We need a machine that loads and unloads quartz boats for solar-cell makers, whose diffusion furnaces now wait for wafers. It takes 210 mm square wafers, 0.17 mm thick, out of plastic cassettes, stands them in the boats two to a slot and back to back, and returns treated ones to cassettes. I want 9,000 an hour loaded while as many are unloaded, with at most one in 2,000 broken. Only clean, metal-free surfaces may touch a wafer, open wafers need filtered air, and nothing held may fall on a stop or power cut. Nobody may reach moving parts, but operators want to see in. A person with tools, 130 kg together, must be able to step in among the boats.

The neighbours are fixed. Cassettes and boats are 520 x 236 x 200 mm, with 100 slots at 4.76 mm, and open underneath along the middle. Carts dock at four lanes 400 mm high, spaced 370, 440 and 370. The furnace is on the opposite side, its middle 5,355 mm further along, with an outgoing and a return lane 476 mm high and 490 apart. Boats come back at up to 80 °C. We have 8.5 by 5.5 m of floor with the doors shut, 3.5 m of height, and a floor that takes 5.5 tonnes. It goes by lorry, so no shipped section may be wider than 2.5 m. Supplies are 380 V three-phase, 10 kW at most, and air at 0.5 to 0.7 MPa, 500 l/min at most.

Include two boats with each machine. We'll build 60 a year for the middle of the market, so cost counts, but not ahead of broken wafers. We have a normal machine builder's shop for cutting, forming, machining, welding, coating and assembly, and the usual outside suppliers for castings, mouldings, ceramics, glass, electronics and catalogue parts.

**Design reasoning**

**Turning half the wafers round**

Loading and unloading 9,000 an hour means 18,000 transfers, or 0.2 s each. A single gripper is out: a 240 mm stroke at 400 mm/s takes 0.6 s by itself. I have to move wafers by the hundred.

They all face the same way in the cassette, but must stand back to back in the boat. So the head carries two banks of 50 suction paddles. Bank A takes 50 wafers, the head turns half round, and bank B takes the other 50. B then slides beside A and makes 50 pairs. The paddles are 2 mm thick at the 4.76 mm pitch, so each wafer has (4.76 - 2)/2 - 0.17 = 1.21 mm clear on either side as the banks merge.

Could the head put the pairs straight into the boat? A merged pair is 1.21 + 2 x 0.17 = 1.55 mm over both wafers. The boat's side groove is only 1.37 mm wide where a wafer's edge runs, so the pair would strike it. Instead, a comb rises through the open bottom of the boat. Its slots have 4 mm mouths and narrow to 0.5 mm, which closes the pair before the comb lowers it. The same lift under a cassette presents the wafers to the head.

In the comb's slots a wafer can lean 0.165 x 210/26 = 1.3 mm at its top. A paddle comes down 0.69 mm from its wafer. The paddle's 1.2 mm tip bevel would find the gap, but it would rub a leaning wafer upright, so a second comb from the side first steadies the tops. The turning gearbox has 1 arcmin of backlash. At the far edge of bank B, 320 mm out, that is 0.09 mm, which fits within the 0.69.

The paddles are alumina: clean, stiff and lappable. A hundred a machine is 6,000 a year, enough to pay for a pressing tool. The stepped air hole, 2 mm and then 1 mm, is drilled before firing, and the suction face is lapped afterwards. Each T-shaped head sits in a slot of an aluminium manifold. All 50 slots are milled in one set-up, so the manifold sets the pitch. Two clamp bars press the heads onto an FKM gasket, and a broken paddle comes out when they are undone. The combs are PEEK plate, again with all 100 slots cut in one set-up.

Holding force is no problem: over 2,000 mm² of groove at 60 kPa gives 120 N, for a wafer that weighs 0.17 N. Bending is the concern. Across an 8 mm groove, a wafer that is free to tilt at the edges sees 0.75 x 0.06 x 8²/0.17² = 100 MPa. The buyer must say whether his wafers bear that; if not, suction or groove width must come down. Suction level is the first thing I will vary in the breakage test.

**A working height of 850, and an L-shaped plan**

Each comb lift hangs under the deck: ball screw, profile rail and braked servo motor. It reaches 710 mm down. With the deck at 850 mm, the motor ends 140 mm over the floor. The lift uses 315 mm of travel, which brings the wafers' feet to 1,199 mm, 39 mm above the top of a boat on its carrier.

The carts' lanes are at 400 mm, so an elevator with a short belt lane carries cassettes between the four port lanes, two work lanes and a buffer lane. All lanes use the same twin-belt design in three lengths, with extruded aluminium sides and clip-on polyethylene guides 237 mm apart for the 236 mm carriers.

Dock and furnace lie on opposite sides, over 5 m apart along the machine. A plain rectangle would enclose 7.34 x 4.31 = 31.6 m². A long wing of 7.34 x 2.25 m with a short wing of 2.06 x 2.76 m encloses 22.2 m².

**Keeping boat traffic out of the wafers' time**

I allow 12 s to load a hundred wafers: six head strokes take 3.6 s, the half turn 1 s and two crossings of up to 750 mm 2.5 s. The rest is for gripping, the comb and acceleration. Unloading gets the same. Two boats hold 400 wafers, so that is 96 s, plus four boat carries at 11 s each and 7 s for a shuttle's 2,790 mm each way at 800 mm/s: 147 s, or 9,800 an hour.

One gantry for wafers and boats would be cheaper. But then the two carries from the return lane to the cooling rack also stop the wafers. Six carries make 162 s, or 8,890 an hour, which misses the target even before the longer travel. So a shuttle takes two boats along the long wing to where a second gantry serves the furnace lanes and a four-place rack. The nests are PTFE, and the gripper's stainless hooks are PTFE-coated, so no bare metal meets quartz.

The boats are welded from quartz plate and rod, with grooves tooled round the rods and then ground. Each 25 mm carrying rod bears 17 N of wafers and 5 N of itself over 500 mm. At the 20 mm groove root that is 22 x 500/8/785 = 1.8 MPa, or 6.3 with a notch factor of 3.5, against 6.8 allowed. A 20 mm rod would reach about 13.

**Frame, skin and drives**

A solid bed would give straight axes, but a 40 mm steel plate under the long wing alone weighs 5.2 tonnes. I weld 76.2 mm square steel tube instead and add small pads where the long axes stand. The pads are milled after welding, with the long wing's two frames bolted together. The short wing is a third frame. Fitted M12 bolts in reamed holes bring all three back into place.

At 60 machines a year, covers and doors are laser-cut and folded: 1.52 mm steel, or 3.04 mm for post covers that carry hinges. The windows are polycarbonate. The linear axes other than the comb lifts are bought, as are cylinders, servo drives, filter units and safety devices. The long and upright axes share one size of 400 W motor. The wafer head and its ram weigh about 30 kg, so 300 N hangs on an axis rated at 700 N.

Every upright servo axis has a brake, and the gate and boat hooks have rod locks that close without air. The ejectors are fed ahead of the safety exhaust valve, through valves that stay set without power, so suction outlasts a stop.

Assembly starts with the frames: weld, mill, level and bolt. Trays, deck and comb lifts follow, then lanes, elevator and shuttle, then the gantries with leak-tested banks. Cabinets, cables and hoses come next, and the screwed-on covers and roof sheets and the doors last. Then the axes are taught with dummy wafers.

**Check against the brief**

- **Rate:** 9,800 an hour estimated against 9,000, not shown on guessed times; accelerations must be worked out, then the rate tested.
- **Breakage:** to be tested.
- **Wafer contact:** met. Only alumina, PEEK, quartz and the plastic cassettes touch wafers.
- **Filtered air:** five H14 units blow down from the roof; the flow is to be tested. The outer 400 mm of the port lanes lies in room air, so the target is missed there. Before release, a hood must enclose this stretch up to the carts, with the short wing's filtered air flowing out through it; that flow is to be tested too.
- **Nothing falls:** met for a stop or power cut as long as there is air: the head's 300 N puts 0.48 N m on a 1.3 N m brake. If the air supply fails too, only check valves hold the vacuum, and for how long is to be tested. Before release, an air reservoir must be added to feed the ejectors until the wafers are set down.
- **Guarding and view:** eleven interlocked doors, light curtains on the port lanes and a gate at the furnace; the safety functions are to be tested. The port lanes' belts stick out 400 mm in front of the wall and can be touched while they run, so the target is missed there. Before release, the light curtains must move out to the hood's mouth, and the belts must end far enough behind them to stop before a hand arrives. Undriven rollers, over less than a cassette's length, must bridge that stretch to the cart. The model has none of these changes yet: it still lacks the hood and the rollers, its light curtains haven't moved out, and its belts still stick out 400 mm. The view in is met by windows on three sides and in the back of the short wing.
- **130 kg inside:** the floor joists see 1,275 x 2,038/4/8,100 = 80 MPa, against a yield of 235. The 3.04 mm sheet spans up to 461 mm between them and is weakest at its free edges; before it is tested, the stress there under one foot must be worked out, and angles welded on if it nears yield.
- **Neighbours:** lane heights and spacings are met: 400 mm with 370, 440 and 370 for the carts, 476 with 490 for the furnace, 5,355 further along. Boats at 80 °C are hard on the return lane's polyurethane belts; their maker must confirm them for that heat, or other belts go in, before the test.
- **Room:** met, at about 7.4 x 4.8 m and 3.09 m high, against 8.5 x 5.5 and 3.5.
- **Mass:** 4.2 to 4.8 tonnes estimated, against 5.5; to be weighed.
- **Lorry:** met against 2.5 m, at about 2.3 m for the long wing with its floor cable tray off, and 2.2 m for the short wing with its port lanes, their hood and its monitor arm off.
- **Power:** met. Servos 5.1 kW, 24 V supplies 1.44 and filter fans 0.75 make 7.3 kW; I rate the machine at 8, against 10.
- **Air:** an estimated 400 l/min against 500, of which the ejectors take 160 and the air knife that parts treated pairs 210. At 0.5 MPa the cylinders lose a sixth of their force, and the vacuum there is to be tested.
- **Boats:** two included, with the thin margin worked out above. That rests on an assumed notch factor, so the strength isn't shown: the groove's own must be worked out, and the rods thickened if it is higher.
- **Cost:** not costed; to be done before release.

One door, at the inner corner, opens only 97° before it meets the short wing. I accept that for the smaller plan.

design.py (build123d, millimetres) builds the pieces and their assembly, and ends with product, the parts list, where each made piece names the folder of its shop programs. Its other words: bodies: what moves as one, the first standing still; joins: how the copies of a body hold; joints: a tree, each at 0 in the pose drawn; couples: gears, screws, belts and cables; cables: drawn only; order: each copy with the way it comes from, and how far; show: about six seconds of the product at work; yearly: how many are made in a year; spec: the ratings, loads, sizes and flows of such a product; drives: what moves each axis; tools: tool points with their payload; tolerances: datums, sizes and fits that matter, by piece. Part 1 of 7:

FILE: design.py
"""Quartz boat loading and unloading machine for the diffusion of 210 mm solar wafers."""

import math
from collections import defaultdict, namedtuple
from contextlib import contextmanager

from build123d import *


# ------------------------------------------------------------------ stock
SHEET, THICK_SHEET, SHELF_SHEET, TRAY_SHEET = 1.52, 3.04, 4.76, 1.21
PLATE_6, PLATE_10, PLATE_13, PLATE_16, PLATE_19, PLATE_22, PLATE_25 = 6.35, 9.53, 12.7, 15.88, 19.05, 22.225, 25.4
TUBE, WIDE_TUBE, LOW_TUBE, TRIM_TUBE, TUBE_CORNER = 76.2, 152.4, 50.8, 28.575, 8
TUBE_WALL, BED_WALL = 5, 6.35                             # each holds one diameter of its screws: M5, M6
BEAM_WALL, DECK_WALL, SKIM = 7.94, 9.53, 1.5              # and these of M6 and M8, when they have been skimmed after welding
HALF_TUBE = TUBE / 2
COVER_RADIUS, BEVEL_RADIUS, PLATE_RADIUS = 4, 10, 9       # inside the bends of covers, of their shallow bevels and of plate
CHAMFER = 0.5                                             # leads into bores and onto journals
SHOULDER_PLAY, SHOULDER_ROOM = 0.03, 1                    # of a fitted screw (f9) in its reamed holes, and under its shoulder
REGISTER, REGISTER_PLAY = 2, 0.04                         # depth and play of the grooves and recesses that locate a piece
CHANNEL_ROOM = 0.4                                        # beside a bought part, which is pushed against its channel's other wall

# ------------------------------------------------------------------ enclosure
WIDTH, LENGTH, HEIGHT, SKIRT = 2250, 7340, 2600, 120      # the long wing
WING_X, WING_Y = -2060, 4580                              # end and front of the short wing
SKIN, END_SKIN, RETURN, SCREW_IN, SEAM = 30, 75, 35, 19.05, 2
BEVEL_HIGH, BEVEL_DEEP, WING_BEVEL_DEEP = 125, 60, 28
SILL_Z, HEADER_Z = 438.5, 1898.5
WING_SILL_Z, WING_HEADER_Z, PORT_HEAD_Z, PANE_SILL_Z = 815, 2148.5, 785, 880
SPLIT_Y = 2420                                            # the two frames of the long wing meet here
CORNER_POST, END_POST, MID_POST, MULLION, WING_MULLION = 165, 108, 200, 200, 90
NEAR_BAY = (CORNER_POST, SPLIT_Y - MID_POST / 2)
FAR_BAY = (SPLIT_Y + MID_POST / 2, 4430)
END_BAY = (END_POST, WIDTH - END_POST)
WING_BAY = (-1910, -90)
SERVICE_BAY = (LENGTH - MID_POST - FAR_BAY[1] + FAR_BAY[0], LENGTH - MID_POST)
REAR_PANEL = 2124
BACK_SEAM_X = (WING_X + WIDTH) / 2
BACK_DOOR_X, BACK_PANEL_X = 1250, (1302, BACK_SEAM_X + REAR_PANEL)
WING_BACK, BACK_WINDOW = (WING_X + 240, BACK_SEAM_X), (1080, 1050)
SERVICE_PANEL = (CORNER_POST + 2 * REAR_PANEL, SERVICE_BAY[0] - MID_POST)
FURNACE_PORT_Y, FURNACE_PORT_Z = (650, 1460), (450, 770)
GATE_LAP, GATE_CLEAR, GATE_RIM, GATE_FLANGE = 20, 4, 20, 46
SAFETY_EDGE, SILL_SENSOR_X = (25, 30), 2204
OPERATOR_PANEL, PORT_BAY = (4790, 5620), (5620, 7250)
PORT_Z, PORT_RAIL_Z, PORT_POST_Y = (260, 775), (775, 890), 6410
GRIP_SLOT, GRIP_Z, GRIP_CHANNEL, GRIP_BRIM = (690, 22), 670, (750, 44, 20), 16
ROOF_Y, ROOF_SHEETS, ROOF_RIB, ROOF_RIB_BACK = (128, LENGTH - SKIN), 4, 40, 300
ROOF_SCREW_IN, WING_ROOF_SCREW_Y = 200, 400
FILTER, FILTER_X, FILTER_SEAT, FILTER_INLET = (1175, 575, 150), 1250, 20, (-300, 24)      # FFU 1175 x 575
FILTER_OPENING, FILTER_SPIGOT = [side - 2 * FILTER_SEAT for side in FILTER[:2]], 10
FASCIA_SCREW_IN, PANEL_SCREW_IN, REAR_SCREW_IN = 20, 28, 290      # from the ends of the covers
HOOK_HOLE, HOOK_HOLE_IN = 10.5, 65                        # the fascias are lifted by these
CORNER_SCREW_Z = (300, 1360, 2420)
PANE_SCREW_PITCH, PANE_SCREW_IN, PANE_HANDLE_AT, PANE_HANDLE_SCREWS = 760, 17, (PORT_BAY[1] - 90, 1262), 70

# ------------------------------------------------------------------ doors
Leaf = namedtuple("Leaf", "width height window window_at pull_in hinge_pitch")
DOOR_DEEP, DOOR_RETURN, DOOR_GAP, HINGE_GAP, HINGE_PROUD = 25, 14, 3, 4, 6.5
HINGE_KNUCKLE, HINGE_PIN, HINGE_PLAY, HINGE_FLAG, HANDS = (12, 35), (7, 20), 0.2, HINGE_PROUD + 20, {"Left": 1, "Right": -1}
DOOR_SWING = 180                                          # flat against the wall; these meet something else
OTHER_SWINGS = {"end door 1": 187, "end door 2": 187, "near door 1": 184, "far door 2": 97, "service door 1": 176, "service door 2": 183}
DOOR_HIGH, WING_DOOR_Z = HEADER_Z - SILL_Z - 4, 1498
WIDE_LEAF = Leaf(972.5, DOOR_HIGH, (580, 1305), 462, 52, 600)
NARROW_LEAF = Leaf(850, DOOR_HIGH, (460, 1305), 412, 52, 600)
END_LEAF = Leaf(1012, DOOR_HIGH, (450, 1320), 394, 48, 600)
WING_LEAF = Leaf(860, 1296, (590, 1050), 422, 36, 500)
BACK_LEAF = Leaf(1150, HEADER_Z - SKIRT - 4, None, None, 52, 750)
STILE, STILE_OFF, STILE_SHORT, HINGE_POST = (50.8, 25.4, 3, 4), 48, 12, (1300, 69.85)
WINDOW_CORNER, PANE, PANE_LAP, PORT_PANE = 60, 5, 20, 6
PULL, PULL_CUT = (42, 100), (34, 92)
LOCK, ARMATURE, LOCK_SCREWS, LOCK_LUG = (80, 30, 70), (70, 26, 10), (28, -54), 8
BUTTON_HOLE, BUTTON_Z, BARREL, BUTTON_DEEP = 22.3, (1517, 1410), 26, 45
EMERGENCY_STOP_Z, FURNACE_STOP_Y, OPERATOR_STOP_AT = 1400, 2000, (5400, 1500)
INSIDE_STOP, INSIDE_STOP_Z = (64, 64, 50), 1300
MAIN_SWITCH_Z, GLAND_Z, GLAND_HOLE, SOCKET_Z, SWITCH_BLOCK = 1150, 950, 32.3, (600, 680), (46, 68, 60)

# ------------------------------------------------------------------ frames
FRAME_Z = (122, 2598)
BOTTOM_Z, FLOOR_Z, TOP_Z = FRAME_Z[0] + HALF_TUBE, FRAME_Z[0] + TUBE, FRAME_Z[1] - HALF_TUBE
POST_IN = SKIN + HALF_TUBE
POST_X = (POST_IN, WIDTH - POST_IN)
END_FRAME_Y = (END_SKIN + HALF_TUBE, SPLIT_Y - HALF_TUBE)
MAIN_FRAME_Y = (SPLIT_Y + HALF_TUBE, (FAR_BAY[1] + WING_Y) / 2, LENGTH - POST_IN)
WING_POST_X = (WING_X + POST_IN, SKIN - HALF_TUBE)
WING_POST_Y = (WING_Y + POST_IN, LENGTH - POST_IN)
PORT_BEARER_X, FURNACE_BEARER_X = (-1850, -800), (380, 1930)
PORT_BEARER, FURNACE_BEARER, RUNWAY_BRACKET, FIRST_JOIST = 127, 203.2, 245, 450
BUFFER_LEG_Y, BUFFER_ARM = 5570, 460
ROOF_JOIST, ROOF_JOIST_Z, ROOF_JOIST_OFF = (LOW_TUBE, LOW_TUBE, 3, 6), FRAME_Z[1] - LOW_TUBE / 2, (FILTER_OPENING[1] + LOW_TUBE) / 2
DECK_Z, DECK_Y, DECK_BEARER_Y = 850, (5560, 6990), (5600, 6360, 6950)
DECK_WIDE, DECK_SCREW_X, DECK_RAIL_Z = WIDTH - 2 * SKIN - 10, 750, DECK_Z - PLATE_16 - HALF_TUBE
RACK_X, RACK_Y, RACK_Z = 900, (2810, 3432), DECK_Z - TUBE
RACK_LEG_AT, RACK_RAIL_X = (637, MAIN_FRAME_Y[1] - 10), (600, POST_X[1] - HALF_TUBE)      # beside them a way leads to the deck
BED_PAD, PAD_HIGH, PAD_STOCK = (38.1, WIDE_TUBE), PLATE_16, PLATE_19      # under the long axes
FLOOR_X, RACK_FLOOR_WIDE, FLOOR_LAP, FLOOR_JOISTS = (430, 1880), 1950, 20, 3
FRAME_BOLT_Z, WING_BOLT_IN, SOCKET_HOLE = (600, 2250), 380, 25
WING_FOOT_X, SILL_TRIM_Z = WING_BAY[1] - 20, WING_SILL_Z + 18
LIFTING_HOLE, LIFTING_Z, DECK_EYES = 25, 2440, (700, 600)

# ------------------------------------------------------------------ operator's place, towers
MONITOR, MONITOR_AT, MONITOR_TURN = (505, 310, 40), (-2232, 4745, 1530), -58
ARM_PIVOT, ARM_SWING = (WING_X - 40, 4900, 1245), 60
SHELF, SHELF_Z, SHELF_TILT, SHELF_UPSTAND, SHELF_LIP, SHELF_SCREWS = (450, 170), 1180, 19, 60, 22, (14, -20)
VESA = 100
TOWER_AT, TOWER_TOP = ((-1975, 4735), (125, SPLIT_Y - HALF_TUBE)), (3090, 2945)
TOWER_D, TOWER_TIER, TOWER_BASE = 58, 47, 85
CONDUIT_D, CONDUIT_WALL, CONDUIT_X, CONDUIT_CLIP_Z = 25.4, 1.5, -1980, (416, 2426)

# ------------------------------------------------------------------ wafers and their carriers
WAFER, WAFER_THICK, PITCH, SLOTS, BANK_SLOTS = 210, 0.17, 4.76, 100, 50
CARRIER = (520, 236, 200)                                 # cassette and boat alike
WAFER_SEAT, BOTTOM_ROD_Y, RUNNER_Y, ROD_D = 30, 72, 105, 14
SIDE_ROD_D, CARRYING_ROD_D, SLOT_DEEP, BOAT_SLOT, SLOT_FLARE, SIDE_ROD_Z, BOAT_END = 15, 25, 2.5, 0.9, 25, 150, 10
BOAT_ROD_LONG, SIDE_ROD_Y = CARRIER[0] - 2 * BOAT_END, (WAFER + 1 + SIDE_ROD_D) / 2 - SLOT_DEEP
BOAT_WINDOW, BOAT_WINDOW_Z, BOAT_THROAT, BOAT_CORNER, BOAT_PITCH = (80, 30, 10), 165, 20, 4, 320
BOAT_VENT, BOAT_VENT_Y, BOAT_VENT_Z = 80, 50, 90
BATCH_KG, CASSETTE_KG, BOAT_KG = 1.75, 4.2, 6.6           # 100 wafers, a cassette with 100, a boat with 200

# ------------------------------------------------------------------ belt lanes
LANE_LENGTH = {"Long": 1810, "Middle": 1250, "Short": 620}
BELT_TOP, BELT_THICK, BELT_Y, ROLLER_D = 75, 2, (93, 118), 50
ROLLER_Z, ROLLER_IN = BELT_TOP - BELT_THICK - ROLLER_D / 2, BELT_THICK + ROLLER_D / 2
WEB_Y, WEB_TOP, RAIL_FOOT_Y, RAIL_FOOT, RAIL_SCREW_Y = (122, 132), 105, 155, 8, 144
GUIDE_PLAY, GUIDE_LEAD, GUIDE_Z = 0.5, (30, 2), (WEB_TOP - 9, WEB_TOP + 4)
GUIDE_FACE_Y = CARRIER[1] / 2 + GUIDE_PLAY
BELT_SHELF_Z, SHELF_BACK = (BELT_TOP - BELT_THICK - 5, BELT_TOP - BELT_THICK), 2 * ROLLER_IN + 4
BEARING_BORE, BEARING_SEAT, BEARING_WIDE = 12, 27.98, 8   # 6001 in an N7 seat
LOOSE_SEAT, BEARING_LIP, BEARING_FLOAT, JOURNAL_SHOULDER = 28.02, 24, 0.3, 16
ROLLER_WAIST, RIM_D, RIM_WIDE, TREAD_Y = 32, ROLLER_D + 3, 2.5, (BELT_Y[0] - 0.25, BELT_Y[1] + 0.25)
JOURNAL_END, SHAFT_END, SHAFT_D, SHAFT_FLAT, FLAT_START, GEARBOX_PILOT = 131, 170, 11.97, 5, 134, (27.97, 8)
ROLLER_SEATS = {1: (BEARING_SEAT, BEARING_WIDE), -1: (28, WEB_Y[1] - WEB_Y[0])}      # bore and depth on the sensor side and on the motor side
BELT_STRETCH = 0.02
SENSOR_BACK, LEAD_BACK, LEAD_HOLE, LEAD_HOLE_Z, LANE_MOTOR_TAIL, LANE_MOTOR_SCREW = 200, 68, 8, 14, (-115, 0, 30), 33
PORT_LANE_X, PORT_LANE_Z = -1555, FLOOR_Z + PORT_BEARER
PORT_LANE_Y = [PORT_POST_Y + off for off in (-590, -220, 220, 590)]
BUFFER_LANE_X, ELEVATOR_X, WORK_LANE_X = -1275, -325, 625
PORT_FILTER_X = ELEVATOR_X - (WIDE_TUBE + FILTER_OPENING[1]) / 2      # one side stands over the elevator's upper track
FURNACE_LANE_X, FURNACE_LANE_Y, FURNACE_LANE_Z = 1185, (810, 1300), FLOOR_Z + FURNACE_BEARER
PLATFORM, PLATFORM_BACK, PLATFORM_HIGH, PLATFORM_SCREW_X = (300, 160), 165, 170, 120
TAIL_SENSOR_IN, PLATFORM_SENSOR_X, LANE_STOP, LANE_STOP_Z, BUFFER_STOP_X = 365, 250, (16, 30), BELT_TOP + 11, -560
CURTAIN, CURTAIN_BACK, CURTAIN_TAB, CURTAIN_FIELD = (30, 24, 420), 2, (22, 20, 4), (115, 410)
MUTING_X, MUTING_Z = (-90, 130), 225

# ------------------------------------------------------------------ bought actuators
Actuator = namedtuple("Actuator", "stroke lead brake rated speed")
ACTUATORS = {"Cross actuator": Actuator(1200, 25, False, 280, 600), "Elevator actuator": Actuator(750, 10, True, 700, 400),
             "Head actuator": Actuator(250, 10, True, 700, 400), "Hoist actuator": Actuator(600, 10, True, 700, 400),
             "Rack actuator": Actuator(2800, None, False, 570, 800)}
OVERTRAVEL = 5                                            # of each servo axis past its last place of work, so that this can be taught
GUIDES = {"Short support": (1200, "sideways"), "Long support": (2800, "sideways"), "Mast support": (1200, "in height")}      # stroke, and how the slider floats
BODY_HALF, BODY_HIGH, BODY_END, TOE_Y, TOE_EDGE, TOE = 50, 66, 95, 59, 68, 10
TABLE_Z, TABLE_HALF, TABLE_HOLES, SPINDLE_Z = 80, 65, (50, 36), 38
HOUSING, MOTOR, MOTOR_LONG, BRAKE_LONG = 55, 60, 130, 35
PINION_AT, PINION_PITCH_D, RACK_SLIDER_MORE = (125, 8), 40, 110
CROSS_TOES, HOIST_TOES, SHUTTLE_TOES = (100, 1100), (100, 1000, 1900, 2800), (100, 550, 1900, 2800)
BUFFER_LANE_Z = PORT_LANE_Z + ACTUATORS["Elevator actuator"].stroke - 2 * OVERTRAVEL
AirCylinder = namedtuple("AirCylinder", "bore stroke long wide high guide guide_y screws_x screws_y push pull speed lock")
CYLINDER_STROKE, GATE_STROKE, CYLINDER_NOSE, CYLINDER_HEAD, CYLINDER_GRIP, PISTON = 20, 350, 13, 14, 33, 8
CYLINDERS = {"Cylinder": AirCylinder(16, CYLINDER_STROKE, 53, 64, 33, 10, 23, (-26,), 13, 120, 90, 100, False),
             "Hook cylinder": AirCylinder(16, CYLINDER_STROKE, 88, 64, 33, 10, 23, (-26,), 13, 120, 90, 100, True),
             "Gate cylinder": AirCylinder(20, GATE_STROKE, 430, 83, 36, 12, 29, (-26, -400), 16, 188, 141, 250, True)}

# ------------------------------------------------------------------ stations and comb lifts
CASSETTE_STATIONS, BOAT_STATION = ((900, 5900), (900, 6600)), (1650, 6050)
COMB_STROKE, COMB_LEAD, COMB_LONG, COMB_Z, COMB_Y = 320, 5, 484, (6, 70), 36
COMB_LIFT, COMB_GAP, COMB_RIDGES, COMB_SLOT_DEEP, COMB_MOUTH = COMB_STROKE - OVERTRAVEL, 0.5, (5, 10), 36, 4
NOTCH_ROOT, COMB_BLADE, COMB_BLADE_HIGH = 0.65, 4, COMB_SLOT_DEEP + 2
LIFT_FACE_Y, LIFT_PLATE, LIFT_RAIL_X, LIFT_RAIL_Z = 95, (152.4, 560), -45, (-465, -25)
RAIL_WIDE, RAIL_GROOVE, KEY_GROOVE, SEAT_TONGUE = 20, (20.4, 2), (20, 3), (19.96, 2.5)
RAIL_GROOVE_X = LIFT_RAIL_X - (RAIL_GROOVE[0] - RAIL_WIDE) / 2      # the rail lies against the wall toward the screw
LIFT_SCREW, ADAPTER_Z, BUFFER_HIGH, BUFFER_AT = (35, 65), (-440, -370), 17, (5, 55)
LOWER_SEAT_Z = (-545, ADAPTER_Z[0] - BUFFER_HIGH)
UPPER_SEAT_Z = (ADAPTER_Z[1] + COMB_STROKE + BUFFER_HIGH, -17)
SEAT_WIDE, SEAT_BACK, MOTOR_SEAT_DEEP, UPPER_SEAT_DEEP = 76.2, LIFT_FACE_Y - LIFT_SCREW[1], 63.5, 53.975
COUPLING_ROOM, MOTOR_SPIGOT, KEY_WINDOW, KEY_WINDOW_Z, WAVE_SPRING = (38, 60), (50, 4), (22, 40, 8), -53, 1.5
NUT_BORE, SCREW_PASSAGE, NUT_SCREW = (28, 36), 20, 38 / 2 * math.cos(math.radians(45))      # DIN 69051 flange, circle of 38
ADAPTER_X, ADAPTER_Y = (-105, 28), (-25, 23)
RAIL_SCREW_IN, RAIL_SCREW_PITCH, BLOCK_HIGH, BLOCK_SCREWS = 40, 120, 30, (16, 18)      # profile rail size 20
SEAT_SCREW_X, MOTOR_SEAT_SCREW_Z, LIFT_PLATE_SCREW_X = 28, LOWER_SEAT_Z[1] - 22, (-62, 52)
MOTOR_SCREW = 24.75                                       # 60 frame: four M5 on a circle of 70
BASE_PLATE, BASE_TONGUE, BASE_SCREW_X, BASE_SCREW_Y = (128, 78), (-8, 62), (LIFT_RAIL_X, -18), 52
COMB_SCREWS = (45, -52)
UPRIGHT_WIDE, UPRIGHT_TOP, UPRIGHT_WINDOW, DECK_OPENING = 120, 30, (60, 300), (140, 84)
STAND, STAND_AT, STAND_ARM_END, ALIGNER_TIP_Y, ALIGNER_DEEP = (38.1, 63.5, 490), (-310, 192), 40, 113, 29
ALIGNER_Z, ALIGNER_WEB, ALIGNER_SLOT_DEEP, ALIGNER_BLADE_DEEP = (-8, 6, 16), 8, 15, 17      # foot, underside of the rib, top
CLAMP_TRAVEL, CLAMP_PAD, CASSETTE_STOP = 15, (56, 64, PLATE_16), (80, BELT_TOP + 25)
STAND_SCREW_Y, STOP_SCREW_Y, CLAMP_Z = 18, 25, BELT_TOP + 80
KNIFE_LONG, KNIFE_Y, KNIFE_NOSE, KNIFE_DROP, KNIFE_SLIT, KNIFE_INLET_X = 480, 172, 47, 20, 0.05, -225
TRAY, KNIFE_SCREW_X, WAFER_SENSOR_X, WAFER_SENSOR_HIGH, WAFER_SENSOR_TURN = (248, 176, 15), (-200, -60), -130, 52, -60
SHUTTLE_X, NEST_X, NEST_LONG, NEST_SCREW_IN, CARRIER_NECK_X, CARRIER_RIM, NEST_PLAY = 2020, (246, 280), 620, 14, 310, 5, 0.1
NEST_POCKET, NEST_LEAD, NEST_FLARE, NEST_RELIEF = (CARRIER[0] / 2 + 0.2 - NEST_X[0], CARRIER[1] + 1), 6, 30, 12

# ------------------------------------------------------------------ gantries, head and boat gripper
RUNWAY_Z, GANTRY_SPAN, CROSS_START = HEADER_Z + HALF_TUBE, 1700, 250
BEAM_FOOT, BEAM_VENT, CROSS_PLATE, RAM_WIDE = (127, 170), 10, (140, 260), 101.6
GANTRY_Z, BRIDGE_Z, BEAM_FACE = RUNWAY_Z + PAD_HIGH, TABLE_Z + PLATE_13 + WIDE_TUBE / 2, HALF_TUBE - SKIM
MAST_Y = PORT_LANE_Y[-1] - PLATFORM_BACK - PLATE_6 - TABLE_Z - BEAM_FACE
RAM_OFF = BEAM_FACE + 2 * TABLE_Z + PLATE_16 + PLATE_25 / 2
HEAD_OFF, RAM_SCREW, HEAD_BRACKET_WIDE, TURN_SCREW = 300, 35, 130, 37
WAFER_GANTRY_AT = (1475, 7000)                            # the stroke ends just past the boat, where the turning head still clears the service doors
BOAT_GANTRY_AT = (1975, FURNACE_LANE_Y[0] + RAM_OFF - OVERTRAVEL)
HEAD_SLIDER_Z, HOIST_SLIDER_Z = 1935, 1565                # lowest places of work
PADDLE_WIDE, PADDLE_ROOT, PADDLE_BLADE, PADDLE_THICK, PADDLE_CLEAR = 60, 22, 120, 2, 7
PADDLE_HEAD, PADDLE_NECK, PADDLE_TAPER, PADDLE_SLOT = (44, 12, 3.58), 34, 2, (47.8, 3.6)      # head: wide, high, thick
PADDLE_TIP, FACE_BEVEL, BACK_BEVEL = 14, 1.2, 0.4         # the tip passes a wafer that leans 1.9 toward it; the comb alone lets it lean 1.3
ROOT_CHANNEL, BLADE_CHANNEL, SUCTION_PORT, SUCTION_GROOVE, SUCTION_PITCH, SUCTION_LAND = 2, 1, (3, 1.4), (8, 0.3), 18, 4
SUCTION_Y, SUCTION_PORT_Y = (-PADDLE_ROOT - PADDLE_CLEAR - SUCTION_LAND - wide / 2 for wide in (SUCTION_GROOVE[0], SUCTION_PORT[0] + 1))
MERGE_CLEAR = (PITCH - PADDLE_THICK) / 2 - WAFER_THICK    # on each side of a wafer as the banks merge
PAIR_GAP = MERGE_CLEAR / 2 + WAFER_THICK                  # from the middle of a slot to the paddle's face
BANK_Y, MERGE_STROKE, SPACER_X, SPACER_SEAT = 40, 260, 105, 24
BANK_LONG, SLIDE_WIDE, SLIDE_HIGH, SLIDE_TABLE, FLANGE_DROP = BANK_SLOTS * PITCH, 50, 36, 100, 14
BANK_X, MERGE_TRAVEL, SPACER_D = PAIR_GAP + PADDLE_THICK / 2, MERGE_STROKE - 2 * OVERTRAVEL, SPACER_SEAT - REGISTER_PLAY
HEAD_YOKE, HEAD_NECK, HEAD_TAIL, HEAD_WEB, SLIDE_END = (250, 50), 90, 70, PLATE_16 - REGISTER, 50
SLIDE_GROOVE, TABLE_SEAT = ((x - wide / 2, x + wide / 2 + CHANNEL_ROOM) for x, wide in ((BANK_X, SLIDE_WIDE), (0, SLIDE_TABLE)))
SLIDE_SCREW_Y, SLIDE_TABLE_SCREW_X = (-20, 180), 40
MANIFOLD, MANIFOLD_TOP, GALLERY, GALLERY_Z = (276, 73), 31.5, 6, 7
CLAMP_BAR, CLAMP_SCREW, CLAMP_GRIP = (BANK_LONG + 8, PLATE_19), (66, 29.5), 31.5
GASKET, GASKET_ROOM = (BANK_LONG + 8, 7, 3.4), (BANK_LONG + 8.2, 8, 3.4)      # long, wide, corner
GASKET_THICK, GASKET_SEAT = 2, 1.6
TURN_BORE, FLANGE_RECESS, FLANGE_CIRCLE, FLANGE_DOWEL = 90, 31.5, 50, 6      # ISO 9409-1-50-4-M6
CENTRING_RING, RING_SUNK, PIN_PRESS = (31.47, 20, 9), 3.5, 0.02      # the m6 pins' holes are reamed so much under size
TURN_RANGE, TURN_OVERRUN, STOP_RADIUS, STOP_PIN, STOP_BUFFER, HEAD_CLIP_Y = 180, 3, 55, 10, 16, -170
BANK_Z = DECK_Z + COMB_Z[1] + COMB_LIFT - COMB_SLOT_DEEP + WAFER + PADDLE_CLEAR + PADDLE_ROOT      # top of the paddles as they grip
FLANGE_Z = BANK_Z + MANIFOLD_TOP - REGISTER + SLIDE_HIGH + HEAD_WEB
HEAD_RAM_Z = FLANGE_Z + FLANGE_DROP + PLATE_16
GRIPPER_LONG, GRIPPER_OVER, HOOK_WIDE, HOOK_LIP, HOOK_CLEAR, BOAT_SENSOR_X = 720, 300, 56, 20, 3, 120
HOIST_RAM_Z = FURNACE_LANE_Z + BELT_TOP + GRIPPER_OVER + TUBE

# ------------------------------------------------------------------ pose
HEAD_AT, HEAD_RAISED = (CASSETTE_STATIONS[0][0] - BANK_LONG / 2, CASSETTE_STATIONS[0][1]), ACTUATORS["Head actuator"].stroke - 2 * OVERTRAVEL
GRIPPER_AT, GRIPPER_RAISED = (870, FURNACE_LANE_Y[1]), 380

# ------------------------------------------------------------------ the hoist's cabinet behind the end doors
HOIST_CABINET, HOIST_CABINET_AT, HOIST_FAN_PITCH = (460, 860, 220), (1630, 540), 330
HOIST_DRIVE_AT, HOIST_RAIL_Y, HOIST_ENTRY_Y, HOIST_EARTH_AT = (40, 220), -40, -350, (-160, -140)

# ------------------------------------------------------------------ control cabinet
CABINET, CABINET_AT, CABINET_RETURN, CABINET_SCREW_Y = (1480, 446, 220), (-1160, 4920), 32, (60, 180)
LID_SCREW_IN, LID_SCREW_Y, LID_SLOT, LID_SLOT_PITCH, LID_SLOTS, LID_LIP = 22, 160, (120, 6), (20, 160), (20, 2), 18
DRIVES_AT, DEVICE_GAP, FAN_AT, DUCT_SCREW_X, CABINET_EARTH_AT = (240, 121), 25, (560, -135), 500, (200, -125)
FANS, FAN_DEEP, FAN_GUARD = {"Cabinet fan": (120, 4), "Hoist cabinet fan": (80, 2)}, 25, 5      # hole and watts
DIN_RAILS, DIN_RAIL_X, DIN_RAIL_Y = {"DIN rail": 860, "Short DIN rail": 330}, -270, (125, -125)
SERVO_DRIVE, DRIVE_PLUG, BOARD, BOARD_THICK, BOARD_CORNER, BOARD_LEDGE = (120, 180, 170), 10, (100, 72), 1.6, 2, 10
BOARD_PLUGS = {"home 1": (-39, 26), "home 2": (-22, 26), "home 3": (-5, 26), "tower 1": (16, 26), "tower 2": (37, 26), "supply": (-39, -26), "bus": (37, -26)}
ISLAND_AT, ISLAND_SCREW_X, AIR_UNIT_Y, AIR_UNIT_SCREW_X = (600, 5640), 120, 5250, 60
VALVES, VALVE_PITCH, AIR_PORT, EXHAUST_VALVE, G_HALF = 14, 15.5, (45, 0, 38), (56, 50, 90), (20.955, 1.814)      # G1/2: diameter, pitch

# ------------------------------------------------------------------ cable ways
TRAY_SECTION, TRAY_Y, DUCT_Z, TROUGH_X, TROUGH_Y = (100, 60), 4860, PORT_LANE_Z + CABINET[1] / 2, 2100, 5160
CABLE_TRAYS = {"Floor tray": (2600, TRAY_SECTION[0]), "Short tray": (2180, TRAY_SECTION[0]), "Runway tray": (4400, 75), "Shuttle tray": (1900, 50)}
WALL_TRAY_X, TRAY_SCREW_IN, TRUNKING, CLAMPED_PITCH, CLAMPED_Z = 156, 20, (1500, 25, 16), 14, 10
DROP_X, RISER_X, BRANCH_X, BEHIND_CABINET_Y, BESIDE_TUBE = -340, 136, 215, 4990, HALF_TUBE + 8
UNDER_DECK_Z, UNDER_ROOF_Z, OVER_TROUGH_Z, OVER_DUCT, MONITOR_BUSH_Z = 748, 2510, 2020, 135, 1100
TROUGH_HOLE, TROUGH_HOLE_Y, DECK_HOLE, EARTH_STUD_Y = 60, 2560, 32, 4780
BEFORE_TROUGH_Y, BEHIND_BUTTON, REAR_LEAD_X = TROUGH_Y - 80, 20, POST_X[1] - HALF_TUBE + 4      # lines keep clear of the head's bridge, and of its swing
LEAST_BEND, CABLE_BEND, HOSE_BEND = 3, 4, 10              # radii, in diameters
TIE_PITCH, TIE_GATHERS, TIE_REACH = 300, 12, 15
CHAIN_D, CHAIN_BEND, CHAIN_SPARE, CHAIN_END_LONG, CHAIN_END_WALL, CHAIN_STUD = {"Large": 40, "Small": 30}, 100, 40, 36, 4, (5, 9)
TOW_ARM, TOW_ARM_TIP, TOW_BRACKET_X, TOW_BRACKET_HIGH, SHUTTLE_CHAIN_X = (330, LOW_TUBE), 25, (-50, 68, 119), 104, 2115
SHUTTLE_LINK_AT = (SHUTTLE_CHAIN_X - SHUTTLE_X, TABLE_HALF - 20)
CHAIN_ARM, CHAIN_ARM_SIDE, CHAIN_ARM_STUD = (30, 115), 70, 100      # it opens the upright drag chains to a radius of 107
SERVO_PLUG, SENSOR_TAIL, CHAIN_TONGUE, DECK_LEAD_X, DECK_LEAD_Y = (44, 0, 104), 24, 310, 1050, -175

# ------------------------------------------------------------------ materials and finishes
S235, DC01, DX51D, SS304 = "mild steel S235", "steel DC01", "galvanised steel DX51D", "stainless steel 304"
AL5052, AL6061, AL6063, TOOLING_PLATE = "aluminium 5052-H32", "aluminium 6061-T6", "aluminium 6063-T6", "aluminium tooling plate"
WHITE, GREY, TAN, BLACK = "#e4e4e6 paint", "#68707a paint", "#c4a57c plastic", "black plastic"

# ================================================================== features
X, Y, Z = Vector(1, 0, 0), Vector(0, 1, 0), Vector(0, 0, 1)
CUT = Mode.SUBTRACT
ON_BASE = (Align.CENTER, Align.CENTER, Align.MIN)
Drilling = namedtuple("Drilling", "at along d depth pitch reamed")      # pitch 0: a plain hole
PIECES, MAKERS, HOLES = {}, {}, defaultdict(list)
TAPPED_THROUGH = {"Deck": (Z, PLATE_16), "Boat carrier": (Z, PLATE_19), "Cross plate": (Z, PLATE_16), "Head bracket": (Z, PLATE_16), "Tow arm": (Z, PLATE_13),
                  "Aligner arm": (Z, PLATE_13), "Lift plate": (Y, PLATE_16), "Lift upright": (Y, PLATE_13), "Paddle clamp": (Z, PLATE_10)}


def span(pair):
    return pair[1] - pair[0]


def middle(pair):
    return (pair[0] + pair[1]) / 2


def both(half, about=0):
    return (about - half, about + half)


def slot_places(count):
    return [(k - (count - 1) / 2) * PITCH for k in range(count)]


def made(name, material, finish, **words):
    """Enters a piece that the shop makes in the parts list."""
    def enter(maker):
        PIECES[name] = {"folder": name.lower().replace(" ", "_"), "material": material, "finish": finish, **words}
        MAKERS[name] = maker
        return maker
    return enter


def bought(name, sold_as, finish=None, **words):
    """Enters a bought piece in the parts list."""
    def enter(maker):
        PIECES[name] = {"bought": sold_as, **({"finish": finish} if finish else {}), **words}
        MAKERS[name] = maker
        return maker
    return enter


def male_thread(d, pitch, z0, z1):
    return [{"male": True, "d": d, "pitch": pitch, "from": [0, 0, z0], "to": [0, 0, z1]}]


def block(x, y, z, mode=Mode.ADD):
    """A box between two x, two y and two z."""
    with Locations((middle(x), middle(y), middle(z))):
        Box(abs(span(x)), abs(span(y)), abs(span(z)), mode=mode)


def round_bar(d, start, along, length, mode=Mode.ADD):
    with Locations(Plane(start, z_dir=along)):
        Cylinder(d / 2, length, align=ON_BASE, mode=mode)


def pad(size, corner, z, at=(0, 0), mode=Mode.ADD):
    """A round-cornered rectangle, extruded between two z."""
    with BuildSketch(Plane.XY.offset(z[0])) as outline:
        with Locations(at):
            RectangleRounded(size[0], size[1], corner)
    extrude(outline.sketch, span(z), dir=Z, mode=mode)


def prism(corners, plane, length, corner=0, mode=Mode.ADD):
    """A polygon on a plane, extruded along the plane's normal; a corner may have a radius of its own as its third number."""
    corners = [(*spot, corner)[:3] for spot in corners]
    with BuildSketch(plane) as outline:
        Polygon(*(spot[:2] for spot in corners), align=None)
        for u, v, radius in corners:
            if radius:
                fillet(outline.vertices().sort_by_distance((u, v))[0], radius)
    extrude(outline.sketch, length, dir=plane.z_dir, mode=mode)


def seat_bore(d, mouth, along, depth):
    """A bore that fits, with a chamfered mouth."""
    with Locations(Plane(mouth, z_dir=along)):
        Cylinder(d / 2, depth, align=ON_BASE, mode=CUT)
        Cone(d / 2 + CHAMFER, d / 2, CHAMFER, align=ON_BASE, mode=CUT)


def turned(profile, mode=Mode.ADD):
    """Points (radius, z), revolved about z."""
    with BuildSketch(Plane.XZ) as half:
        Polygon(*profile, align=None)
    revolve(half.sketch, Axis.Z, mode=mode)


def sector(radius, angles, z, mode=Mode.ADD):
    with Locations(Location((0, 0, z[0]), (0, 0, angles[0]))):
        Cylinder(radius, span(z), span(angles), align=None, mode=mode)


def hexagon(across, z, mode=Mode.ADD):
    with BuildSketch(Plane.XY.offset(z[0])) as outline:
        RegularPolygon(across / 2, 6, major_radius=False)
    extrude(outline.sketch, span(z), dir=Z, mode=mode)


def screw_holes(name):
    """The clearance, tapped and access holes of the screws that the assembly sets into this piece."""
    sizes = defaultdict(list)
    for hole in HOLES[name]:
        sizes[hole.d, hole.depth].append(Plane(hole.at, z_dir=hole.along))
    for (d, depth), planes in sizes.items():
        with Locations(*planes):
            Cylinder(d / 2, depth, align=ON_BASE, mode=CUT)


def bend_radius(t, angle=90):
    return {SHEET: COVER_RADIUS if abs(angle) > 20 else BEVEL_RADIUS, SHELF_SHEET: PLATE_RADIUS, PLATE_6: PLATE_RADIUS}.get(t, t)


def bent_strip(path, t, plane, length):
    """Sheet along a path of straight legs, with the metal on its right."""
    path = [Vector(p) for p in path]
    legs = [(b - a).normalized() for a, b in zip(path, path[1:])]
    rights = [leg.cross(Z) for leg in legs]
    mitres = [rights[0], *((a + b) / (1 + a.dot(b)) for a, b in zip(rights, rights[1:])), rights[-1]]
    back = [p + m * t for p, m in zip(path, mitres)]
    with BuildSketch(plane) as cut_face:
        Polygon(*path, *back[::-1], align=None)
        for k in range(1, len(path) - 1):
            outer, inner = (path[k], back[k]) if legs[k - 1].cross(legs[k]).Z < 0 else (back[k], path[k])
            radius = bend_radius(t, legs[k - 1].get_angle(legs[k]))
            fillet(cut_face.vertices().sort_by_distance(inner)[0], radius)
            fillet(cut_face.vertices().sort_by_distance(outer)[0], radius + t)
    extrude(cut_face.sketch, length, dir=plane.z_dir)


def folded(outline, flanges, t=SHEET):
    """A face with its outside on z = 0, and for each edge of the anticlockwise outline a flange: points (outward, z), or None."""
    corners = [Vector(p) for p in outline]
    edges = [(b - a).normalized() for a, b in zip(corners, corners[1:] + corners[:1])]
    setbacks = [bend_radius(t) + t + 0.5 if flange else 0 for flange in flanges]
    flat = [c + (edges[k] * setbacks[k - 1] - edges[k - 1] * setbacks[k]) / edges[k - 1].cross(edges[k]).Z for k, c in enumerate(corners)]
    prism(flat, Plane.XY.offset(-t), t)
    for k, flange in enumerate(flanges):
        if flange:
            end, outward = flat[(k + 1) % len(flat)], edges[k].cross(Z)
            bent_strip([(-setbacks[k], 0), (0, 0), *flange], t, Plane(end + outward * setbacks[k], outward, -edges[k]), (end - flat[k]).length)


def rectangle(width, height):
    return [(-width / 2, -height / 2), (width / 2, -height / 2), (width / 2, height / 2), (-width / 2, height / 2)]


def plain_plate(name, x, y, z):
    with BuildPart() as plate:
        block(x, y, z)
        screw_holes(name)
    return plate.part


# ================================================================== fasteners
Screw = namedtuple("Screw", "d length pitch head shoulder", defaults=[None])      # shoulder: diameter and length
COARSE = {3: 0.5, 4: 0.7, 5: 0.8, 6: 1, 8: 1.25, 12: 1.75}
CLEARANCE = {3: 3.4, 4: 4.5, 4.2: 4.5, 5: 5.5, 6: 6.6, 8: 9}
LONG_CLEARANCE = {4: 5, 5: 7, 6: 8, 8: 10.5}      # for screws that stand far apart
CAP_HEAD = {3: (5.5, 2.5), 4: (7, 3), 5: (8.5, 4), 6: (10, 5), 8: (13, 6)}
COVER_SCREW = "Cover screw, thread lock"
SCREWS = {COVER_SCREW: Screw(5, 10, 0.8, 9.5), "Clip screw": Screw(4.2, 13, 0, 8)}


def make_cap_screw(d, length):
    head, key = CAP_HEAD[d]
    with BuildPart() as screw:
        turned([(0, -length), (d / 2, -length), (d / 2, 0), (head / 2, 0), (head / 2, d), (0, d)])
        hexagon(key, (0.45 * d, d), CUT)
    return screw.part


def list_cap_screw(d, length, locked=True):
    """Short screws stretch too little to stay tight by themselves, and go in with medium thread lock."""
    name = f"Cap screw M{d}x{length}" + ", thread lock" * locked
    SCREWS[name] = Screw(d, length, COARSE[d], CAP_HEAD[d][0])
    bought(name, f"ISO4762 M{d}x{length}")(lambda: make_cap_screw(d, length))
    return name


M4X8 = list_cap_screw(4, 8)
M4X10 = list_cap_screw(4, 10, locked=False)      # in the monitor's plastic case
M5X40, M6X40, M6X60 = (list_cap_screw(*size, locked=False) for size in ((5, 40), (6, 40), (6, 60)))
M5X10, M5X16, M5X20 = (list_cap_screw(5, length) for length in (10, 16, 20))
M6X16, M6X20, M6X25, M6X35 = (list_cap_screw(6, length) for length in (16, 20, 25, 35))
M8X20 = list_cap_screw(8, 20)


def make_washer_screw(shank):
    """A wide washer spreads the load, and a spring washer follows creep and settling."""
    with BuildPart() as screw:
        turned([(0, -shank), (2.5, -shank), (2.5, 0), (5, 0), (5, 1), (4.4, 1), (4.4, 2), (4.25, 2), (4.25, 7), (0, 7)])
        hexagon(4, (4.25, 7), CUT)
    return screw.part


def list_washer_screw(length):
    name = f"Washer screw M5x{length}"
    SCREWS[name] = Screw(5, length - 2, COARSE[5], 11)
    bought(name, f"socket cap screw M5 x {length} with captive spring washer and plain washer, DIN 6900", "stainless steel", material=SS304, grams=5,
           threads=male_thread(5, COARSE[5], 0, 2 - length))(lambda: make_washer_screw(length - 2))
    return name


WASHER_M5X12, WASHER_M5X18, WASHER_M5X22 = (list_washer_screw(length) for length in (12, 18, 22))


def make_fitted_screw(screw, high, key):
    """Its ground shoulder passes the joint in reamed holes, and locates like a dowel."""
    (fit, long), shank, head = screw.shoulder, screw.d / 2, screw.head / 2
    shoulder = (fit - SHOULDER_PLAY) / 2
    with BuildPart() as fitted:
        turned([(0, -screw.length), (shank, -screw.length), (shank, -long), (shoulder - 0.3, -long), (shoulder, 0.3 - long), (shoulder, 0), (head, 0), (head, high), (0, high)])
        hexagon(key, (0.45 * high, high), CUT)
    return fitted.part


def list_fitted_screw(d, shoulder, thread, head, high, key, standard="ISO 7379"):
    name, screw = "Fitted screw {}x{}, thread lock".format(*shoulder), Screw(d, shoulder[1] + thread, COARSE[d], head, shoulder)
    SCREWS[name] = screw
    bought(name, "socket shoulder screw M{}, shoulder {} x {}, {}".format(d, *shoulder, standard), "blackened steel", material="alloy steel 42CrMo4",
           grams=round(0.006 * (d ** 2 * screw.length + head ** 2 * high)), threads=male_thread(d, screw.pitch, -shoulder[1], -screw.length))(lambda: make_fitted_screw(screw, high, key))
    return name


FITTED_M5, FITTED_M6 = list_fitted_screw(5, (6, 16), 9.5, 10, 4.5, 3), list_fitted_screw(6, (8, 16), 11, 13, 5.5, 4)
FITTED_M8, LONG_FITTED_M8 = (list_fitted_screw(8, (10, long), 13, 16, 7, 5) for long in (16, 20))
FRAME_BOLT = list_fitted_screw(12, (13, 9), 16, 18, 12, 10, "shank as DIN 609")


def dowel(d, length):
    with BuildPart() as pin:
        Cylinder(d / 2, length, align=ON_BASE)
        chamfer(pin.edges().filter_by(GeomType.CIRCLE), d / 10)
    return pin.part


@bought(COVER_SCREW, "ISO7380 M5x10", "stainless steel")
def make_cover_screw():
    with BuildPart() as screw:
        turned([(0, -10), (2.5, -10), (2.5, 0), (4.75, 0), (4.3, 1.1), (1.9, 2.75), (0, 2.75)])
        hexagon(3, (0.8, 2.75), CUT)
    return screw.part


@bought("Clip screw", "TAPPING 4.2x13")
def make_clip_screw():
    with BuildPart() as screw:
        turned([(0, -13), (0.4, -13), (2.1, -9.6), (2.1, 0), (4, 0), (4, 2), (2.6, 3.5), (0, 3.5)])
    return screw.part


def hexagon_nut(d, across, high):
    with BuildPart() as nut:
        hexagon(across, (0, high))
        round_bar(d, (0, 0, 0), Z, high, CUT)
    return nut.part


@bought("Frame nut", "ISO4032 M12")
def make_frame_nut():
    return hexagon_nut(12, 18, 10.8)


# ================================================================== frames
Tube = namedtuple("Tube", "length wide high wall corner", defaults=(TUBE, TUBE, TUBE_WALL, TUBE_CORNER))
FRAME_TUBES = {
    "Frame post": Tube(span(FRAME_Z)),
    "Joint post": Tube(span(FRAME_Z)),
    "Cross rail": Tube(span(POST_X) - TUBE),
    "Wall cross rail": Tube(span(POST_X) - TUBE),
    "Near bay rail": Tube(span(END_FRAME_Y) - TUBE),
    "Far bay rail": Tube(span(MAIN_FRAME_Y[:2]) - TUBE),
    "Cell rail": Tube(span(MAIN_FRAME_Y[1:]) - TUBE),
    "Rack beam": Tube(span(MAIN_FRAME_Y[:2]) + TUBE),
    "Deck bearer": Tube(span(POST_X) - TUBE, wall=DECK_WALL, corner=12),
    "Rack rail": Tube(span(RACK_RAIL_X)),
    "Rack leg": Tube(RACK_Z - TUBE - FLOOR_Z - THICK_SHEET, *ROOF_JOIST),
    "Near runway": Tube(span(END_FRAME_Y) - TUBE, WIDE_TUBE),
    "Far runway": Tube(span(MAIN_FRAME_Y[:2]) - TUBE, WIDE_TUBE),
    "Cell runway": Tube(span(POST_X) - TUBE, WIDE_TUBE),
    "Hinge post": Tube(*HINGE_POST, *STILE[1:]),
    "Back jamb": Tube(BACK_LEAF.height, *STILE),
    "Furnace lane bearer": Tube(span(END_FRAME_Y) + TUBE - FIRST_JOIST, TUBE, FURNACE_BEARER, BED_WALL),
    "Runway bracket": Tube(RUNWAY_BRACKET),
    "Gate hanger": Tube(HEADER_Z - BOTTOM_Z - TUBE, TUBE, LOW_TUBE),      # it runs on down behind the gate, and backs it against a push
    "Main roof joist": Tube(span(MAIN_FRAME_Y[::2]) - TUBE, *ROOF_JOIST),
    "End roof joist": Tube(span(END_FRAME_Y) - TUBE, *ROOF_JOIST),
    "Wing roof joist": Tube(span(WING_POST_Y) - TUBE, *ROOF_JOIST),
    "Floor joist": Tube(span(POST_X) - TUBE, *ROOF_JOIST),
    "Wing cross rail": Tube(span(WING_POST_X) - TUBE),
    "Wing side rail": Tube(span(WING_POST_Y) - TUBE),
    "Elevator track": Tube(span(WING_POST_Y) - TUBE, WIDE_TUBE, LOW_TUBE, BED_WALL),
    "Port lane bearer": Tube(span(WING_POST_Y) + TUBE, TUBE, PORT_BEARER, BED_WALL),
    "Port post": Tube(PORT_HEAD_Z - BOTTOM_Z - TUBE),
    "Jamb": Tube(WING_HEADER_Z - PORT_HEAD_Z - TUBE, wall=BED_WALL),
    "Pane sill": Tube(WING_POST_Y[1] - ARM_PIVOT[1] - TUBE),
    "Buffer leg": Tube(BUFFER_LANE_Z - PORT_LANE_Z - TUBE),
    "Buffer arm": Tube(BUFFER_ARM, wall=BED_WALL),
}
SILL_TRIM = Tube(WING_LEAF.width, TRIM_TUBE, TRIM_TUBE, 1.5, 3)
# Faces that are milled after welding: the side, and the stretch if not the whole length. The rack rail is relieved under the shuttle's axis.
SKIMMED = {"Deck bearer": (Z, None), "Gantry bridge": (Y, None), "Elevator mast": (Z, None), "Rack rail": (Z, both(TUBE, SHUTTLE_X - middle(RACK_RAIL_X)))}


def box_tube(name, tube):
    """A sawn length along x, about its middle."""
    with BuildPart() as piece:
        with BuildSketch(Plane.YZ):
            RectangleRounded(tube.wide, tube.high, tube.corner)
            RectangleRounded(tube.wide - 2 * tube.wall, tube.high - 2 * tube.wall, tube.corner - tube.wall, mode=CUT)
        extrude(amount=tube.length / 2, both=True)
        if name in SKIMMED:
            side, stretch = SKIMMED[name]
            with Locations(Plane((0, 0, 0), X, side)):
                block(stretch or both(tube.length / 2), both(WIDE_TUBE), (BEAM_FACE, TUBE), CUT)
        screw_holes(name)
    return piece.part


def make_frame_tube(name):
    return box_tube(name, FRAME_TUBES[name])


for tube_name in FRAME_TUBES:
    made(tube_name, S235, WHITE)(lambda name=tube_name: make_frame_tube(name))


@made("Sill trim", S235, WHITE)
def make_sill_trim():
    return box_tube("Sill trim", SILL_TRIM)


@made("Foot plate", S235, WHITE)
def make_foot_plate():
    return plain_plate("Foot plate", both(HALF_TUBE), both(HALF_TUBE), (-PLATE_22, 0))


@made("Bed pad", S235, WHITE)
def make_bed_pad():
    """All of a frame are faced, edged and tapped in one set-up after welding, the long wing's with both frames bolted together; the axis lies against the shoulder."""
    with BuildPart() as bed:
        block(both(BED_PAD[0] / 2), both(BED_PAD[1] / 2), (-PAD_HIGH, PAD_STOCK - PAD_HIGH))
        block(both(BED_PAD[0]), (-BED_PAD[1], TOE_EDGE), (0, PAD_STOCK), CUT)
        screw_holes("Bed pad")
    return bed.part


@bought("Levelling foot", "levelling foot M20 x 150, base 75, with lock nut", "zinc steel", material="steel", grams=820, threads=male_thread(20, 2.5, 45, 180))
def make_levelling_foot():
    with BuildPart() as foot:
        turned([(0, 0), (37.5, 0), (37.5, 8), (16, 24), (10, 32), (10, 180), (0, 180)])
        hexagon(22, (32, 44))
        hexagon(30, (FRAME_Z[0] - PLATE_22 - 10, FRAME_Z[0] - PLATE_22))
    return foot.part


@made("Floor sheet", S235, GREY)
def make_floor_sheet():
    return plain_plate("Floor sheet", both(span(FLOOR_X) / 2), both(span(END_FRAME_Y) / 2 + FLOOR_LAP), (0, THICK_SHEET))


@made("Rack floor sheet", S235, GREY)
def make_rack_floor_sheet():
    return plain_plate("Rack floor sheet", both(RACK_FLOOR_WIDE / 2), both(span(MAIN_FRAME_Y[:2]) / 2 + FLOOR_LAP), (0, THICK_SHEET))


# ================================================================== covers
Cover = namedtuple("Cover", "width z finish bevelled sheet", defaults=[(False, False), SHEET])      # bevelled: at the bottom, at the top
FULL_HEIGHT = (SKIRT, HEIGHT)

COVERS = {
    "Middle post cover": Cover(MID_POST, FULL_HEIGHT, GREY, sheet=THICK_SHEET),      # doors hang on this one and the next
    "Inner post cover": Cover(WING_Y - FAR_BAY[1], FULL_HEIGHT, GREY, sheet=THICK_SHEET),
    "Narrow post cover": Cover(-WING_BAY[1], FULL_HEIGHT, GREY, (True, True)),
    "Near fascia": Cover(span(NEAR_BAY), (HEADER_Z, HEIGHT), GREY),
    "Far fascia": Cover(span(FAR_BAY), (HEADER_Z, HEIGHT), GREY),
    "Near kick panel": Cover(span(NEAR_BAY), (SKIRT, SILL_Z), WHITE),
    "Far kick panel": Cover(span(FAR_BAY), (SKIRT, SILL_Z), WHITE),
    "Button mullion": Cover(MULLION, (SILL_Z, HEADER_Z), WHITE),
    "Wing header": Cover(span(WING_BAY), (WING_HEADER_Z, HEIGHT), WHITE, (False, True)),
    "Wing mullion": Cover(WING_MULLION, (WING_SILL_Z, WING_HEADER_Z), WHITE),
    "Cabinet panel": Cover(span(WING_BAY) / 2, (SKIRT, WING_SILL_Z), WHITE, (True, False)),
    "Port fascia": Cover(PORT_BAY[1] - OPERATOR_PANEL[0], (WING_HEADER_Z, HEIGHT), GREY),
    "Operator panel": Cover(span(OPERATOR_PANEL), (PORT_HEAD_Z, WING_HEADER_Z), WHITE),
    "Operator kick panel": Cover(span(OPERATOR_PANEL), (SKIRT, PORT_HEAD_Z), WHITE),
    "Port rail cover": Cover(span(PORT_BAY), PORT_RAIL_Z, WHITE),
    "Port kick panel": Cover(span(PORT_BAY), (SKIRT, PORT_Z[0]), WHITE),
    "Wing back panel": Cover(span(WING_BACK), (WING_SILL_Z, HEIGHT), WHITE, (False, True)),
    "Wing kick panel": Cover(span(WING_BACK), (SKIRT, WING_SILL_Z), WHITE, (True, False)),
    "Back panel": Cover(span(BACK_PANEL_X), (SKIRT, HEADER_Z), WHITE),
    "Rear fascia": Cover(REAR_PANEL, (HEADER_Z, HEIGHT), GREY),
    "Rear panel": Cover(REAR_PANEL, (SKIRT, HEADER_Z), WHITE),
    "Furnace port panel": Cover(REAR_PANEL, (SKIRT, HEADER_Z), WHITE),
    "Service panel": Cover(span(SERVICE_PANEL), FULL_HEIGHT, WHITE),
}
# Openings: size, corner radius, place along the cover from its middle, height over the floor.
OPENINGS = {"Cabinet panel": (GRIP_SLOT, 10, 0, GRIP_Z), "Wing back panel": (BACK_WINDOW, WINDOW_CORNER, 0, WING_DOOR_Z),
            "Furnace port panel": ((span(FURNACE_PORT_Y), span(FURNACE_PORT_Z)), 20, middle(FURNACE_PORT_Y) - CORNER_POST - REAR_PANEL / 2, middle(FURNACE_PORT_Z))}


def make_cover(name):
    """A pan. At top and bottom a flange returns onto the frame, with its screws behind holes in the face, or a bevel ends in a lip on the frame."""
    cover = COVERS[name]
    returned, plain, bevel = [(0, -SKIN), (-RETURN, -SKIN)], [(0, -SKIN)], [(BEVEL_HIGH - RETURN, SHEET - SKIN), (BEVEL_HIGH, SHEET - SKIN)]
    bottom, top = (bevel if bevelled else returned for bevelled in cover.bevelled)
    face = [(x, y - math.copysign(BEVEL_HIGH, y) * cover.bevelled[y > 0]) for x, y in rectangle(cover.width - SEAM, span(cover.z) - SEAM)]
    with BuildPart() as pan:
        folded(face, [bottom, plain, top, plain], cover.sheet)
        if name in OPENINGS:
            size, corner, along, z = OPENINGS[name]
            pad(size, corner, (-SHEET, 0), (along, z - middle(cover.z)), CUT)
        screw_holes(name)
    return pan.part


for cover_name, cover_sizes in COVERS.items():
    made(cover_name, DC01, cover_sizes.finish)(lambda name=cover_name: make_cover(name))


def corner_cover(name, side, front, bevel, hinge_post=False):
    """A post cover that wraps a corner, bevelled at top and bottom; the corner is the y axis. One that ends on a hinge post is thick, as a door hangs on its other edge."""
    half = (span(FULL_HEIGHT) - SEAM) / 2
    back, wrap, lid = SEAM / 2 - side, [(0, SEAM / 2 - front)], [(0, 1 - SKIN)]
    outline = [(back, -half), (-bevel, -half), (0, BEVEL_HIGH - half), (0, half - BEVEL_HIGH), (-bevel, half), (back, half)]
    with BuildPart() as cover:
        folded(outline, [lid, wrap, wrap if hinge_post else [*wrap, (SEAM - SKIN, SEAM / 2 - front)], wrap, lid, [(0, -SKIN), (-RETURN, -SKIN)]], THICK_SHEET if hinge_post else SHEET)
        screw_holes(name)
    return cover.part


@made("Corner post cover", DC01, GREY)
def make_corner_post_cover():
    return corner_cover("Corner post cover", CORNER_POST, END_POST, BEVEL_DEEP, hinge_post=True)


@made("Wing corner cover", DC01, GREY)
def make_wing_corner_cover():
    return corner_cover("Wing corner cover", OPERATOR_PANEL[0] - WING_Y, WING_BAY[0] - WING_X, WING_BEVEL_DEEP)


@made("Port corner cover", DC01, GREY)
def make_port_corner_cover():
    return corner_cover("Port corner cover", LENGTH - PORT_BAY[1], WING_BACK[0] - WING_X, WING_BEVEL_DEEP)
